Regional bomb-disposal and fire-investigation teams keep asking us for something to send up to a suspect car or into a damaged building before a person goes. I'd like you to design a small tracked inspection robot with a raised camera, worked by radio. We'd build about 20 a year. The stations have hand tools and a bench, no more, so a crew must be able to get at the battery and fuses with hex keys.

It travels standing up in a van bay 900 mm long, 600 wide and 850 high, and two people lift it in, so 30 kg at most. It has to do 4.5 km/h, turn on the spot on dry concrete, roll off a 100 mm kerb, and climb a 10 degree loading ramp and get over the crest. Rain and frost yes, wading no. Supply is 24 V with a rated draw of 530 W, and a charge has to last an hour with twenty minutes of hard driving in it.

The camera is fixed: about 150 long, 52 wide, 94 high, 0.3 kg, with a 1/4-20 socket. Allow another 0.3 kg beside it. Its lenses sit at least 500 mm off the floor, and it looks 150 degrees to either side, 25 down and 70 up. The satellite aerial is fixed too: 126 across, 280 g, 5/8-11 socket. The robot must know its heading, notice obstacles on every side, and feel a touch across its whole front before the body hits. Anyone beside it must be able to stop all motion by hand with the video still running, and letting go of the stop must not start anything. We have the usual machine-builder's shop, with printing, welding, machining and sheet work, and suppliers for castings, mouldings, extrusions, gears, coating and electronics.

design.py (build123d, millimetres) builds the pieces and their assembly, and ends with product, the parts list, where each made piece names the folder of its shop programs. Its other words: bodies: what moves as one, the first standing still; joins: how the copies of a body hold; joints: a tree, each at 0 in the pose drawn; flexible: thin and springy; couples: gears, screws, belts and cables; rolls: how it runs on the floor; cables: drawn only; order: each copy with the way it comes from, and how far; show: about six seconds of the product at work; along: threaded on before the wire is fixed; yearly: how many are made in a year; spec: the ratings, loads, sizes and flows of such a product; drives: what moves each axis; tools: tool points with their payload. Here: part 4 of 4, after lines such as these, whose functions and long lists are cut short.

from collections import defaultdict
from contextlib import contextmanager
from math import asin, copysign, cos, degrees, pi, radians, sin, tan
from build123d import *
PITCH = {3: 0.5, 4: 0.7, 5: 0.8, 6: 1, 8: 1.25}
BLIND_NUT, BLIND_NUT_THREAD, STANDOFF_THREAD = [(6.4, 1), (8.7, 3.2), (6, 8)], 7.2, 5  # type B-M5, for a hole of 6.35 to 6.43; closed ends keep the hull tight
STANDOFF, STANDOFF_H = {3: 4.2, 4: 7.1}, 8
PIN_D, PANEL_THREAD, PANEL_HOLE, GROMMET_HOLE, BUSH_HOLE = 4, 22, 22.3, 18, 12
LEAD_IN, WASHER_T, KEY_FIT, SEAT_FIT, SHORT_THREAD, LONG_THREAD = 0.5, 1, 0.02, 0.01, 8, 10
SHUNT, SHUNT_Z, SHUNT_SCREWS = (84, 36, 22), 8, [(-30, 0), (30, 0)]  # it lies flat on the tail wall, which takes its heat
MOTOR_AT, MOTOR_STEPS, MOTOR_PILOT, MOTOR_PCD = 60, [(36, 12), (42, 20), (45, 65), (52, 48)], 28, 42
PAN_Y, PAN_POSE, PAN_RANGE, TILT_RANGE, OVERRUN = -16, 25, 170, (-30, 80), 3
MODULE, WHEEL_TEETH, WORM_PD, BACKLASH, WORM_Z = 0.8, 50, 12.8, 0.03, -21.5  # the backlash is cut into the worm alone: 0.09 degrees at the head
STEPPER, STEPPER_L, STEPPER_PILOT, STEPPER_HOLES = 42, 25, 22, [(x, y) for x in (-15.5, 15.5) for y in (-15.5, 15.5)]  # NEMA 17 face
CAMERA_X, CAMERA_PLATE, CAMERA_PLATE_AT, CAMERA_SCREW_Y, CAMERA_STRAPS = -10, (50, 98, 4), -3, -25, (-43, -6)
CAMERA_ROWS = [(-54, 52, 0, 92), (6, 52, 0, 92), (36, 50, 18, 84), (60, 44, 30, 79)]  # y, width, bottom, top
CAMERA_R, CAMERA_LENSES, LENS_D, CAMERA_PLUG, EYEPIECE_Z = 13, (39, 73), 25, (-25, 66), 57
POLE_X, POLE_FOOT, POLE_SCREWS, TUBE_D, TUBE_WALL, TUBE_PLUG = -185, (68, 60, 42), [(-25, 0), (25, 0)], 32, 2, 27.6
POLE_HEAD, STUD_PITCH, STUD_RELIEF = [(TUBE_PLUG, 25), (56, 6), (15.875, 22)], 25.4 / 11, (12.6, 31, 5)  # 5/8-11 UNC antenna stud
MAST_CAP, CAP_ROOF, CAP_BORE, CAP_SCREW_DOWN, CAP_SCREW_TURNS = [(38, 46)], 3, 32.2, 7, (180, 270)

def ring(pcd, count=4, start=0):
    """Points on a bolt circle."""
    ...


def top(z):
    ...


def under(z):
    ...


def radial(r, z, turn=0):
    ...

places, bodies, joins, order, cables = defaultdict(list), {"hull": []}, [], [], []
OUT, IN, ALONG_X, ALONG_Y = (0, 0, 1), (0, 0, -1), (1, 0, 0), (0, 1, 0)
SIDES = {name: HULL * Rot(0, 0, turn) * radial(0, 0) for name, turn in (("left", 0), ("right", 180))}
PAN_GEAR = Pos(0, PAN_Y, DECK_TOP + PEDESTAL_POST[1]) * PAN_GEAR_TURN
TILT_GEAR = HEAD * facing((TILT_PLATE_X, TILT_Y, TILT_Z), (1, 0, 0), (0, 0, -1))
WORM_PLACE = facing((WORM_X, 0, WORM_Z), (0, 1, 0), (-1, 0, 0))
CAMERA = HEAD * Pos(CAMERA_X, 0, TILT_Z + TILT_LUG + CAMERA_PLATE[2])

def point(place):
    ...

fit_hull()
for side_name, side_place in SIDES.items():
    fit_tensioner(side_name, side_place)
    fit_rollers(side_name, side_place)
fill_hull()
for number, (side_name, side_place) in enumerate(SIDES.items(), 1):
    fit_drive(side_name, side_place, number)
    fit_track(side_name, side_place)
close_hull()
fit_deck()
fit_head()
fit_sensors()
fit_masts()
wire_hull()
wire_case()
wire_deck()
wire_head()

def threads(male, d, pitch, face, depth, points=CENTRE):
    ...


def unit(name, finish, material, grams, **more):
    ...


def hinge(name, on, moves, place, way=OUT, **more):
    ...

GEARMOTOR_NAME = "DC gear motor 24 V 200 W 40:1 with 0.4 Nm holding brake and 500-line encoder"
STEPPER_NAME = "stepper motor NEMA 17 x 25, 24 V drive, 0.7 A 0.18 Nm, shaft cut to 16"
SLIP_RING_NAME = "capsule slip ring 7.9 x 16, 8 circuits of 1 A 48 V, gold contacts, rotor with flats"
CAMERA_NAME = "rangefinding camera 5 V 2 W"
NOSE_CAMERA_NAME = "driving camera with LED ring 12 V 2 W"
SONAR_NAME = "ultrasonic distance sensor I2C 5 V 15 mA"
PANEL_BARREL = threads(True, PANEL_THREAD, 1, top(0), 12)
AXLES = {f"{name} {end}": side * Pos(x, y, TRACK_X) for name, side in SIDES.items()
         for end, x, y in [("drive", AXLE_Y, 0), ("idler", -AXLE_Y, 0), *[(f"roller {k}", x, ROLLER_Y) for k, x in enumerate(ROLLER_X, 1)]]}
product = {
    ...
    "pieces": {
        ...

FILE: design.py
        "Drive shaft": {"folder": "drive_shaft", "material": "stainless steel 420", "finish": "stainless steel"},
        "Coupling": {"folder": "coupling", "material": "stainless steel 420", "finish": "stainless steel"},
        "Drive hub": {"folder": "drive_hub", "material": "aluminium 6061-T6", "finish": "black paint"},
        "Idler hub": {"folder": "idler_hub", "material": "aluminium 6061-T6", "finish": "black paint"},
        "Stub axle": {"folder": "stub_axle", "material": "stainless steel 420", "finish": "stainless steel"},
        "End washer": {"folder": "end_washer", "material": "stainless steel 303", "finish": "stainless steel"},
        "Bearing spacer": {"folder": "bearing_spacer", "material": "aluminium 6061-T6", "finish": "aluminium"},
        "Tension block": {"folder": "tension_block", "material": "aluminium 6061-T6", "finish": "aluminium"},
        "Jack block": {"folder": "jack_block", "material": "aluminium 6061-T6", "finish": "aluminium"},
        "Pulley": {"folder": "pulley", "material": "acetal (POM)", "finish": "black plastic"},
        "Roller axle": {"folder": "roller_axle", "material": "aluminium 7075-T6", "finish": "aluminium"},
        "Roller": {"folder": "roller", "material": "acetal (POM)", "finish": "black plastic"},
        "Track": {"folder": "track", "material": "rubber NR", "finish": "#45443a rubber"},
        "Tyre": {"folder": "tyre", "material": "rubber NR", "finish": "black rubber"},
        "Wheel rim": {"folder": "wheel_rim", "material": "PA12", "finish": "black plastic"},
        "Wheel plate": {"folder": "wheel_plate", "material": "aluminium 5052-H32", "finish": "black paint"},
        "End rail": {"folder": "end_rail", "material": "aluminium 6063-T6", "finish": "aluminium"},
        "Side rail": {"folder": "side_rail", "material": "aluminium 6063-T6", "finish": "aluminium"},
        "Deck rail": {"folder": "deck_rail", "material": "aluminium 6063-T6", "finish": "aluminium"},
        "Portal post": {"folder": "portal_post", "material": "aluminium 6063-T6", "finish": "aluminium"},
        "Portal bar": {"folder": "portal_bar", "material": "aluminium 6063-T6", "finish": "aluminium"},
        "Frame post": {"folder": "frame_post", "material": "aluminium 6061-T6", "finish": "aluminium"},
        "Deck": {"folder": "deck", "material": "aluminium 5052-H32", "finish": "black paint"},
        "Case": {"folder": "case", "material": "aluminium 5052-H32", "finish": "black paint"},
        "Label": {"folder": "label", "material": "PET", "finish": "white plastic"},
        "Corner plate": {"folder": "corner_plate", "material": "aluminium 5052-H32", "finish": "aluminium"},
        "Side guard": {"folder": "side_guard", "material": "aluminium 5052-H32", "finish": "aluminium"},
        "Rear plate": {"folder": "rear_plate", "material": "aluminium 5052-H32", "finish": "aluminium"},
        "Tower post": {"folder": "tower_post", "material": "aluminium 6061-T6", "finish": "aluminium"},
        "Tower sleeve": {"folder": "tower_sleeve", "material": "aluminium 6061-T6", "finish": "aluminium"},
        "Sensor fan": {"folder": "sensor_fan", "material": "aluminium 5052-H32", "finish": "aluminium"},
        "Whisker": {"folder": "whisker", "material": "stainless spring steel 301", "finish": "stainless steel", "flexible": True},
        "Pedestal post": {"folder": "pedestal_post", "material": "aluminium 6061-T6", "finish": "aluminium"},
        "Pedestal cover": {"folder": "pedestal_cover", "material": "PA12", "finish": "#574c4d paint"},
        "Pan plate": {"folder": "pan_plate", "material": "aluminium 5052-H32", "finish": "aluminium"},
        "Turret": {"folder": "turret", "material": "aluminium 6061-T6", "finish": "black paint"},
        "Tilt barrel": {"folder": "tilt_barrel", "material": "aluminium 6061-T6", "finish": "aluminium"},
        "Pan spindle": {"folder": "pan_spindle", "material": "aluminium 7075-T6", "finish": "aluminium"},
        "Tilt axle": {"folder": "tilt_axle", "material": "aluminium 7075-T6", "finish": "aluminium"},
        "Pan spacer": {"folder": "pan_spacer", "material": "aluminium 6061-T6", "finish": "aluminium"},
        "Thrust sleeve": {"folder": "thrust_sleeve", "material": "aluminium 6061-T6", "finish": "aluminium"},
        "Worm": {"folder": "worm", "material": "case-hardening steel 16MnCr5", "finish": "steel"},
        "Worm wheel": {"folder": "worm_wheel", "material": "phosphor bronze", "finish": "bronze"},
        "Worm bracket": {"folder": "worm_bracket", "material": "aluminium 6061-T6", "finish": "aluminium"},
        "Stop post": {"folder": "stop_post", "material": "stainless steel 420", "finish": "blackened steel"},
        "Yoke": {"folder": "yoke", "material": "aluminium 5052-H32", "finish": "aluminium"},
        "Tilt plate": {"folder": "tilt_plate", "material": "aluminium 5052-H32", "finish": "aluminium"},
        "Tilt cover": {"folder": "tilt_cover", "material": "PA12", "finish": "#a4a6a0 paint"},
        "Camera plate": {"folder": "camera_plate", "material": "aluminium 5052-H32", "finish": "aluminium"},
        "Pole foot": {"folder": "pole_foot", "material": "aluminium 6061-T6", "finish": "#b5a22a paint"},
        "Pole flange": {"folder": "pole_flange", "material": "aluminium 6061-T6", "finish": "black paint"},
        "Pole": {"folder": "pole", "material": "aluminium 6063-T6", "finish": "aluminium"},
        "Pole head": {"folder": "pole_head", "material": "aluminium 6061-T6", "finish": "aluminium"},
        "Mast foot": {"folder": "mast_foot", "material": "aluminium 6061-T6", "finish": "aluminium"},
        "Mast": {"folder": "mast", "material": "PVC", "finish": "#efe6d6 plastic"},
        "Mast cap": {"folder": "mast_cap", "material": "acetal (POM)", "finish": "#efe6d6 plastic"},
        "Seal sleeve": {"folder": "seal_sleeve", "material": "stainless steel 420", "finish": "stainless steel"},
        "Button plate": {"folder": "button_plate", "material": "aluminium 5052-H32", "finish": "aluminium"},
        "Pedestal gasket": {"folder": "pedestal_gasket", "material": "foam", "finish": "black foam"},
        "Coupling disc": {"folder": "coupling_disc", "material": "phosphor bronze", "finish": "bronze"},
        "Rotor stay": {"folder": "rotor_stay", "material": "aluminium 5052-H32", "finish": "aluminium"},
        "Idler spacer": {"folder": "idler_spacer", "material": "aluminium 6061-T6", "finish": "aluminium"},
        "Cap screw M3x10": {"bought": "ISO4762 M3x10"},
        "Cap screw M3x12": {"bought": "ISO4762 M3x12"},
        "Cap screw M4x14": {"bought": "ISO4762 M4x14"},
        "Cap screw M4x35": {"bought": "ISO4762 M4x35"},
        "Cap screw M5x12": {"bought": "ISO4762 M5x12"},
        "Cap screw M5x14": {"bought": "ISO4762 M5x14"},
        "Cap screw M5x16": {"bought": "ISO4762 M5x16"},
        "Cap screw M5x20": {"bought": "ISO4762 M5x20"},
        "Cap screw M5x25": {"bought": "ISO4762 M5x25"},
        "Cap screw M5x30": {"bought": "ISO4762 M5x30"},
        "Cap screw M5x55": {"bought": "ISO4762 M5x55"},
        "Cap screw M5x120": {"bought": "ISO4762 M5x120"},
        "Cap screw M8x16": {"bought": "ISO4762 M8x16"},
        "Button screw M3x6": {"bought": "ISO7380 M3x6"},
        "Button screw M3x8": {"bought": "ISO7380 M3x8"},
        "Button screw M4x6": {"bought": "ISO7380 M4x6"},
        "Button screw M4x8": {"bought": "ISO7380 M4x8"},
        "Button screw M4x10": {"bought": "ISO7380 M4x10"},
        "Button screw M5x8": {"bought": "ISO7380 M5x8"},
        "Button screw M5x10": {"bought": "ISO7380 M5x10"},
        "Button screw M5x25": {"bought": "ISO7380 M5x25"},
        "Black screw M4x12": {"bought": "ISO7380 M4x12 A4", "material": "stainless steel 316", "finish": "blackened steel"},  # not magnetic: two go into the compass
        "Sunk screw M3x10": {"bought": "ISO10642 M3x10"},
        "Sunk screw M4x12": {"bought": "ISO10642 M4x12"},
        "Set screw M3x4": {"bought": "ISO4026 M3x4"},
        "Set screw M4x16": {"bought": "ISO4026 M4x16"},
        "Set screw M5x16": {"bought": "ISO4026 M5x16"},
        "Hex screw M6x80": {"bought": "ISO4017 M6x80"},
        "Tapping screw": {"bought": "TAPPING 2.9x13"},
        "Thin nut M6": {"bought": "ISO4035 M6"},
        "Thin nut M12": {"bought": "ISO4035 M12x1"},
        "Washer M5": {"bought": "ISO7089 M5"},
        "Washer M3": {"bought": "ISO7089 M3"},
        "Sealing washer M4": {"bought": "NYLON M4"},
        "Clinch nut M3": {"bought": "CLINCH M3"},
        "Clinch nut M4": {"bought": "CLINCH M4"},
        "Standoff M3": {"bought": "STANDOFF M3x8"},
        "Inner ring 6002": {"bought": "BEARING 6002"},
        "Outer ring 6002": {"bought": "BEARING 6002"},
        "Inner ring 6805": {"bought": "BEARING 6805"},
        "Outer ring 6805": {"bought": "BEARING 6805"},
        "Inner ring 6802": {"bought": "BEARING 6802"},
        "Outer ring 6802": {"bought": "BEARING 6802"},
        "Inner ring 6800": {"bought": "BEARING 6800"},
        "Outer ring 6800": {"bought": "BEARING 6800"},
        "Inner ring 685": {"bought": "BEARING 685"},
        "Outer ring 685": {"bought": "BEARING 685"},
        "O-ring": {"bought": "ORING 74x2"},
        "Post O-ring": {"bought": "ORING 8x2"},
        "Turret O-ring": {"bought": "ORING 52x2.5"},
        "Circlip 24": unit("constant-section circlip without lugs, 24 x 1.2, for a DIN 472 groove", "blackened steel", "spring steel", 1.5, flexible=True),
        "Circlip 32": unit("circlip DIN 472 32 x 1.2", "blackened steel", "spring steel", 2, flexible=True),
        "Circlip 37": unit("constant-section circlip without lugs, 37 x 1.5, for a DIN 472 groove", "blackened steel", "spring steel", 3, flexible=True),
        "Key 4x12": unit("parallel key DIN 6885 A 4 x 4 x 12", "steel", "steel C45", 1.4),
        "Key 5x16": unit("parallel key DIN 6885 A 5 x 5 x 16", "steel", "steel C45", 2.9),
        "Worm shim": unit("shim ring DIN 988 16 x 22 x 0.5, thickness chosen at assembly", "steel", "steel DC01", 0.7),
        "Blind nut M5": unit("blind self-clinching nut M5", "stainless steel", "stainless steel 304", 3, threads=threads(False, 5, PITCH[5], under(-BLIND_NUT[0][1]), BLIND_NUT_THREAD)),
        "Blind standoff M4": unit("blind self-clinching standoff M4 x 8", "stainless steel", "stainless steel 304", 2, threads=threads(False, 4, PITCH[4], top(STANDOFF_H), STANDOFF_THREAD)),
        "Bonded seal": unit("bonded sealing washer M8", "zinc steel", "mild steel S235", 0.6),
        "Rail cap": unit("end cap with ribbed peg for 20 x 20 profile", "grey plastic", "PA6", 1),
        "Track cord": unit("endless woven aramid band 1220 x 36", "yellow fabric", "fabric", 25),
        "Tripod screw": unit("tripod screw 1/4-20 UNC x 3/8", "stainless steel", "stainless steel 304", 4, threads=threads(True, 6.35, 1.27, top(0), 9.5)),
        "Slot nut": unit("T-nut with sprung ball for slot 6, M5", "zinc steel", "mild steel S235", 3, threads=threads(False, 5, PITCH[5], top(-0.4), 4.8)),
        "Corner bracket": unit("die-cast corner bracket 28 x 28 with tabs for slot 6", "aluminium", "aluminium A380", 12),
        "Compression limiter": unit("knurled compression limiter for M5, 8 x 6", "zinc steel", "mild steel S235", 1.3),
        "Panel nut": unit("panel nut M22 x 1", "nickel", "brass C360", 8, threads=threads(False, PANEL_THREAD, 1, top(4), 4)),
        "Lip seal": unit("shaft seal 20 x 28 x 7 NBR", "black rubber", "rubber NBR", 4),
        "V-ring": unit("V-ring seal V-45A NBR", "black rubber", "rubber NBR", 4),
        "Grommet": unit("snap-in rubber membrane grommet for an 18 mm hole", "black rubber", "rubber EPDM", 1),
        "Blanking plug": unit("snap-in rubber blanking plug for a 10 mm hole", "#574c4d rubber", "rubber EPDM", 0.6),
        "Cable bush": unit("push-in rubber sealing grommet for a 12 mm hole and a 4 mm cable", "black rubber", "rubber EPDM", 0.6),
        "Tyre foam": unit("closed-cell foam tyre insert 178 x 88", "grey foam", "foam", 35),
        "Gearmotor": unit(GEARMOTOR_NAME, "steel", "steel", 1220, threads=threads(False, 4, PITCH[4], top(0), 10, ring(MOTOR_PCD))),
        "Gearmotor shaft": unit(GEARMOTOR_NAME, "steel", "steel", 30),
        "Stepper": unit(STEPPER_NAME, "blackened steel", "steel", 145, threads=threads(False, 3, PITCH[3], top(0), 4.5, STEPPER_HOLES)),
        "Stepper shaft": unit(STEPPER_NAME, "steel", "steel", 5),
        "Slip ring": unit(SLIP_RING_NAME, "stainless steel", "stainless steel 304", 4),
        "Slip ring rotor": unit(SLIP_RING_NAME, "black plastic", "PBT-GF30", 0.5),
        "Home switch": unit("reflective optical home sensor 5 V 20 mA", "black plastic", "PC", 3),
        "Battery": unit("lithium battery pack 24 V 12 Ah 40 A with protection circuit, thermistor and fused charge port", "#27509a plastic", "PVC", 2300),
        "Battery strap": unit("hook-and-loop strap 16 x 450", "black fabric", "fabric", 6),
        "Camera strap": unit("hook-and-loop strap 16 x 350", "black fabric", "fabric", 5),
        "Mast band": unit("hook-and-loop strap 20 x 150", "black fabric", "fabric", 2),
        "Motor driver": unit("dual regenerative motor driver 24 V 2 x 25 A with serial port and current limit, set to 16 A", "aluminium", "aluminium", 110),
        "Contactor": unit("DC contactor 24 V 60 A, coil 2 W", "black plastic", "PBT-GF30 V0", 70),
        "Shunt regulator": unit("braking shunt regulator for a 24 V bus, 31 V threshold, 4.7 ohm, in an aluminium case", "aluminium", "aluminium", 130, threads=threads(False, 4, PITCH[4], top(0), LONG_THREAD, SHUNT_SCREWS)),
        "Fuse holder": unit("fuse holder with 40 A 32 V blade fuse", "black plastic", "PA6 V0", 25),
        "Computer": unit("fanless computer 12 V 12 W with video inputs, serial ports and pulse outputs", "black paint", "aluminium", 480),
        "Converter 12 V": unit("DC converter 24 V to 12 V 3 A, fused", "aluminium", "aluminium", 40),
        "Converter 5 V": unit("DC converter 24 V to 5 V 4 A, fused", "aluminium", "aluminium", 40),
        "Satellite receiver": unit("USB satellite receiver 5 V 0.5 W", "dark grey plastic", "ABS", 25),
        "Radio": unit("USB radio modem 2.4 GHz 5 V 2 W", "dark grey plastic", "ABS", 25),
        "Nose camera": unit(NOSE_CAMERA_NAME, "#77786f paint", "aluminium", 40, threads=PANEL_BARREL),
        "Nose lens": unit(NOSE_CAMERA_NAME, "black plastic", "glass", 1),
        "Main switch": unit("sealed rotary main switch 32 V 50 A", "black plastic", "PA6 V0", 40, threads=PANEL_BARREL),
        "Stop button": unit("sealed latching stop button, normally closed, 24 V 6 A", "red plastic", "PA6 V0", 40, threads=PANEL_BARREL),
        "Reset button": unit("sealed push button, normally open, 24 V 6 A", "blue plastic", "PA6 V0", 25, threads=PANEL_BARREL),
        "Breather": unit("membrane breather with burst relief for battery housings, M22 x 1", "black plastic", "PA6 V0", 10, threads=PANEL_BARREL),
        "Charge socket": unit("sealed charge socket 30 V 5 A", "black plastic", "PA6 V0", 15, threads=PANEL_BARREL),
        "Deck connector": unit("sealed keyed 12-pole connector with plug, 24 V 8 A", "black plastic", "PA6 V0", 30, threads=PANEL_BARREL),
        "Sonar board": unit(SONAR_NAME, "#1f6b35 plastic", "FR4", 5),
        "Sonar transducer": unit(SONAR_NAME, "aluminium", "aluminium", 2, inside="dark grey paint"),
        "Infrared ranger": unit("infrared distance sensor 800 mm, 5 V 30 mA", "black plastic", "ABS", 7),
        "Whisker switch": unit("wobble-stick collision switch 5 V with crimp socket", "black plastic", "PA6", 9),
        "Whisker tip": unit("ball tip 10 mm", "black plastic", "ABS", 0.5),
        "Camera": unit(CAMERA_NAME, "#dcb400 plastic", "ABS", 250, threads=threads(False, 6.35, 1.27, Pos(0, CAMERA_SCREW_Y) * under(0), 8)),
        "Camera grip": unit(CAMERA_NAME, "black rubber", "rubber", 40),
        "Camera lens": unit(CAMERA_NAME, "black plastic", "glass", 3),
        "Camera plug": unit(CAMERA_NAME, "black plastic", "PA6", 4),
        "Spotter camera": unit("miniature wide-angle camera 5 V 0.5 W", "black plastic", "ABS", 6),
        "Satellite antenna": unit("satellite antenna with radome, 5/8-11 UNC socket", "#e9dfcd plastic", "ASA", 280, threads=threads(False, POLE_HEAD[2][0], STUD_PITCH, under(0), 26)),
        "Compass": unit("potted compass and inertial sensor 5 V 30 mA", "black plastic", "aluminium", 35, threads=[t for turn in CAP_SCREW_TURNS for t in threads(False, 4, PITCH[4], radial(TUBE_PLUG / 2, -CAP_SCREW_DOWN, turn), 8)]),
        "Whip aerial": unit("whip antenna 2.4 GHz", "#3a3028 plastic", "ABS", 12),
    },
    "bodies": bodies,
    # Clinch nuts and standoffs are pressed in until the sheet flows into their undercut
    "joins": joins,
    "joints": [
        *[hinge(name, "hull", name, place, OUT if name.startswith("left") else IN) for name, place in AXLES.items()],
        hinge("pan", "hull", "yoke", PAN_GEAR * top(40), range=[-PAN_RANGE - PAN_POSE, PAN_RANGE - PAN_POSE]),
        hinge("pan worm", "hull", "pan worm", PAN_GEAR * WORM_PLACE),
        hinge("tilt", "yoke", "camera", TILT_GEAR * top(18), IN, range=list(TILT_RANGE)),
        hinge("tilt worm", "camera", "tilt worm", TILT_GEAR * WORM_PLACE),
    ],
    "couples": [
        {"follows": "left idler", "drive": "left drive", "between": ["Pulley-2", "Pulley-1"], "belt": "Track-1"},
        {"follows": "right idler", "drive": "right drive", "between": ["Pulley-4", "Pulley-3"], "belt": "Track-2"},
        # The rollers run on the tips of the track's teeth and are turned by friction
        *[{"follows": f"{name} roller {k}", "drive": f"{name} drive", "between": [f"Roller-{3 * n + k}", f"Pulley-{2 * n + 1}"], "belt": f"Track-{n + 1}"}
          for n, name in enumerate(SIDES) for k in (1, 2, 3)],
        {"follows": "pan worm", "drive": "pan", "ratio": -WHEEL_TEETH, "between": ["Worm-1", "Worm wheel-1"]},
        {"follows": "tilt worm", "drive": "tilt", "ratio": -WHEEL_TEETH, "between": ["Worm-2", "Worm wheel-2"]},
    ],
    "rolls": {"along": [0, -1, 0], "wheels": [["left drive", "Tyre-1"], ["left idler", "Tyre-2"], ["right drive", "Tyre-3"], ["right idler", "Tyre-4"]]},
    # Each wheel motor gives 0.277 Nm at 6900 rpm and 10 A; through two stages of 40:1 at 82% that is 9 Nm and 6.2 km/h, and 14 Nm at the driver's limit.
    "drives": [
        {"joint": "left drive", "by": ["Gearmotor-1", "Gearmotor shaft-1"], "rated": 9, "peak": 14, "speed": 1035, "brake": True},
        {"joint": "right drive", "by": ["Gearmotor-2", "Gearmotor shaft-2"], "rated": 9, "peak": 14, "speed": 1035, "brake": True},
        {"joint": "pan", "by": ["Stepper-1", "Stepper shaft-1"], "rated": 2, "peak": 3, "speed": 60},
        {"joint": "tilt", "by": ["Stepper-2", "Stepper shaft-2"], "rated": 2, "peak": 3, "speed": 45},
    ],

    "tools": [{"on": "Camera-1", "at": point(CAMERA * Pos(0, CAMERA_ROWS[0][0], CAMERA_LENSES[0])), "payload_kg": 0.3}],
    # 24 V battery (29.4 V full), 12 Ah, 40 A: 40 A fuse, 50 A main switch, then two branches, 37 A at most; the charge socket goes to the pack's fused charge port.
    # 24 V drive branch, 2 x 10 A rated, held to 2 x 16 A by the driver, in 4 mm2 wire: contactor, motor driver, two 2.5 mm2 wires to each gearmotor.
    # The shunt regulator hangs on the driver's side of the contactor and takes the braking current above 31 V, with the contactor open or the pack full.
    # 24 V logic branch, 5 A, fused on the power board: motion board, and through the deck connector both converters and the stepper board's 5 V side.
    # 24 V stop loop, 1.2 A, with three cores through the deck connector to the buttons: stop button, a self-holding relay that only the reset button pulls in, and the watchdog relay, in series.
    # It feeds the contactor's coil, the driver's precharge, both brakes and both stepper drivers, so it cuts all four drives while the video stays on.
    # The motion board reads the loop and clears every command when it opens. Contactor and brakes have an output each: precharge, close, build torque, lift.
    # 12 V, 3 A, from its converter: computer and nose camera. 5 V, 4 A, from its converter: sensor board and all that hangs on it.
    # Encoders: five cores each to a counter chip on the motion board, which commands the driver and talks to the computer through the deck connector.
    # The stepper board takes its 24 V on a JST VH plug, which fits none of the PH sockets in the case.
    # Steppers, 0.7 A each, and home switches: stepper board; tilt motor, its switch and the spotter camera share eight cores through both spindles.
    # These cross pan and tilt on a slip ring each, 1 A a circuit, so the head cable lies still on the yoke.
    # Sonars, infrared rangers, whisker switches and compass: sensor board. Camera, satellite receiver and radio: the computer's USB.
    "cables": cables,
    "order": order,
    "show": [
        {"move": {"roll": 350}, "seconds": 1.6},
        {"move": {"pan": -115, "tilt": -20}, "seconds": 1.5},
        {"move": {"pan": 65, "tilt": 55}, "seconds": 2},
        {"move": {"pan": 0, "tilt": 0, "roll": 0}, "seconds": 1.6},
    ],
    "spec": {"grams": 23000, "volts": 24, "watts": 530, "mates": [["Camera-1", "1/4-20"], ["Worm bracket-1", "NEMA 17"]]},
}
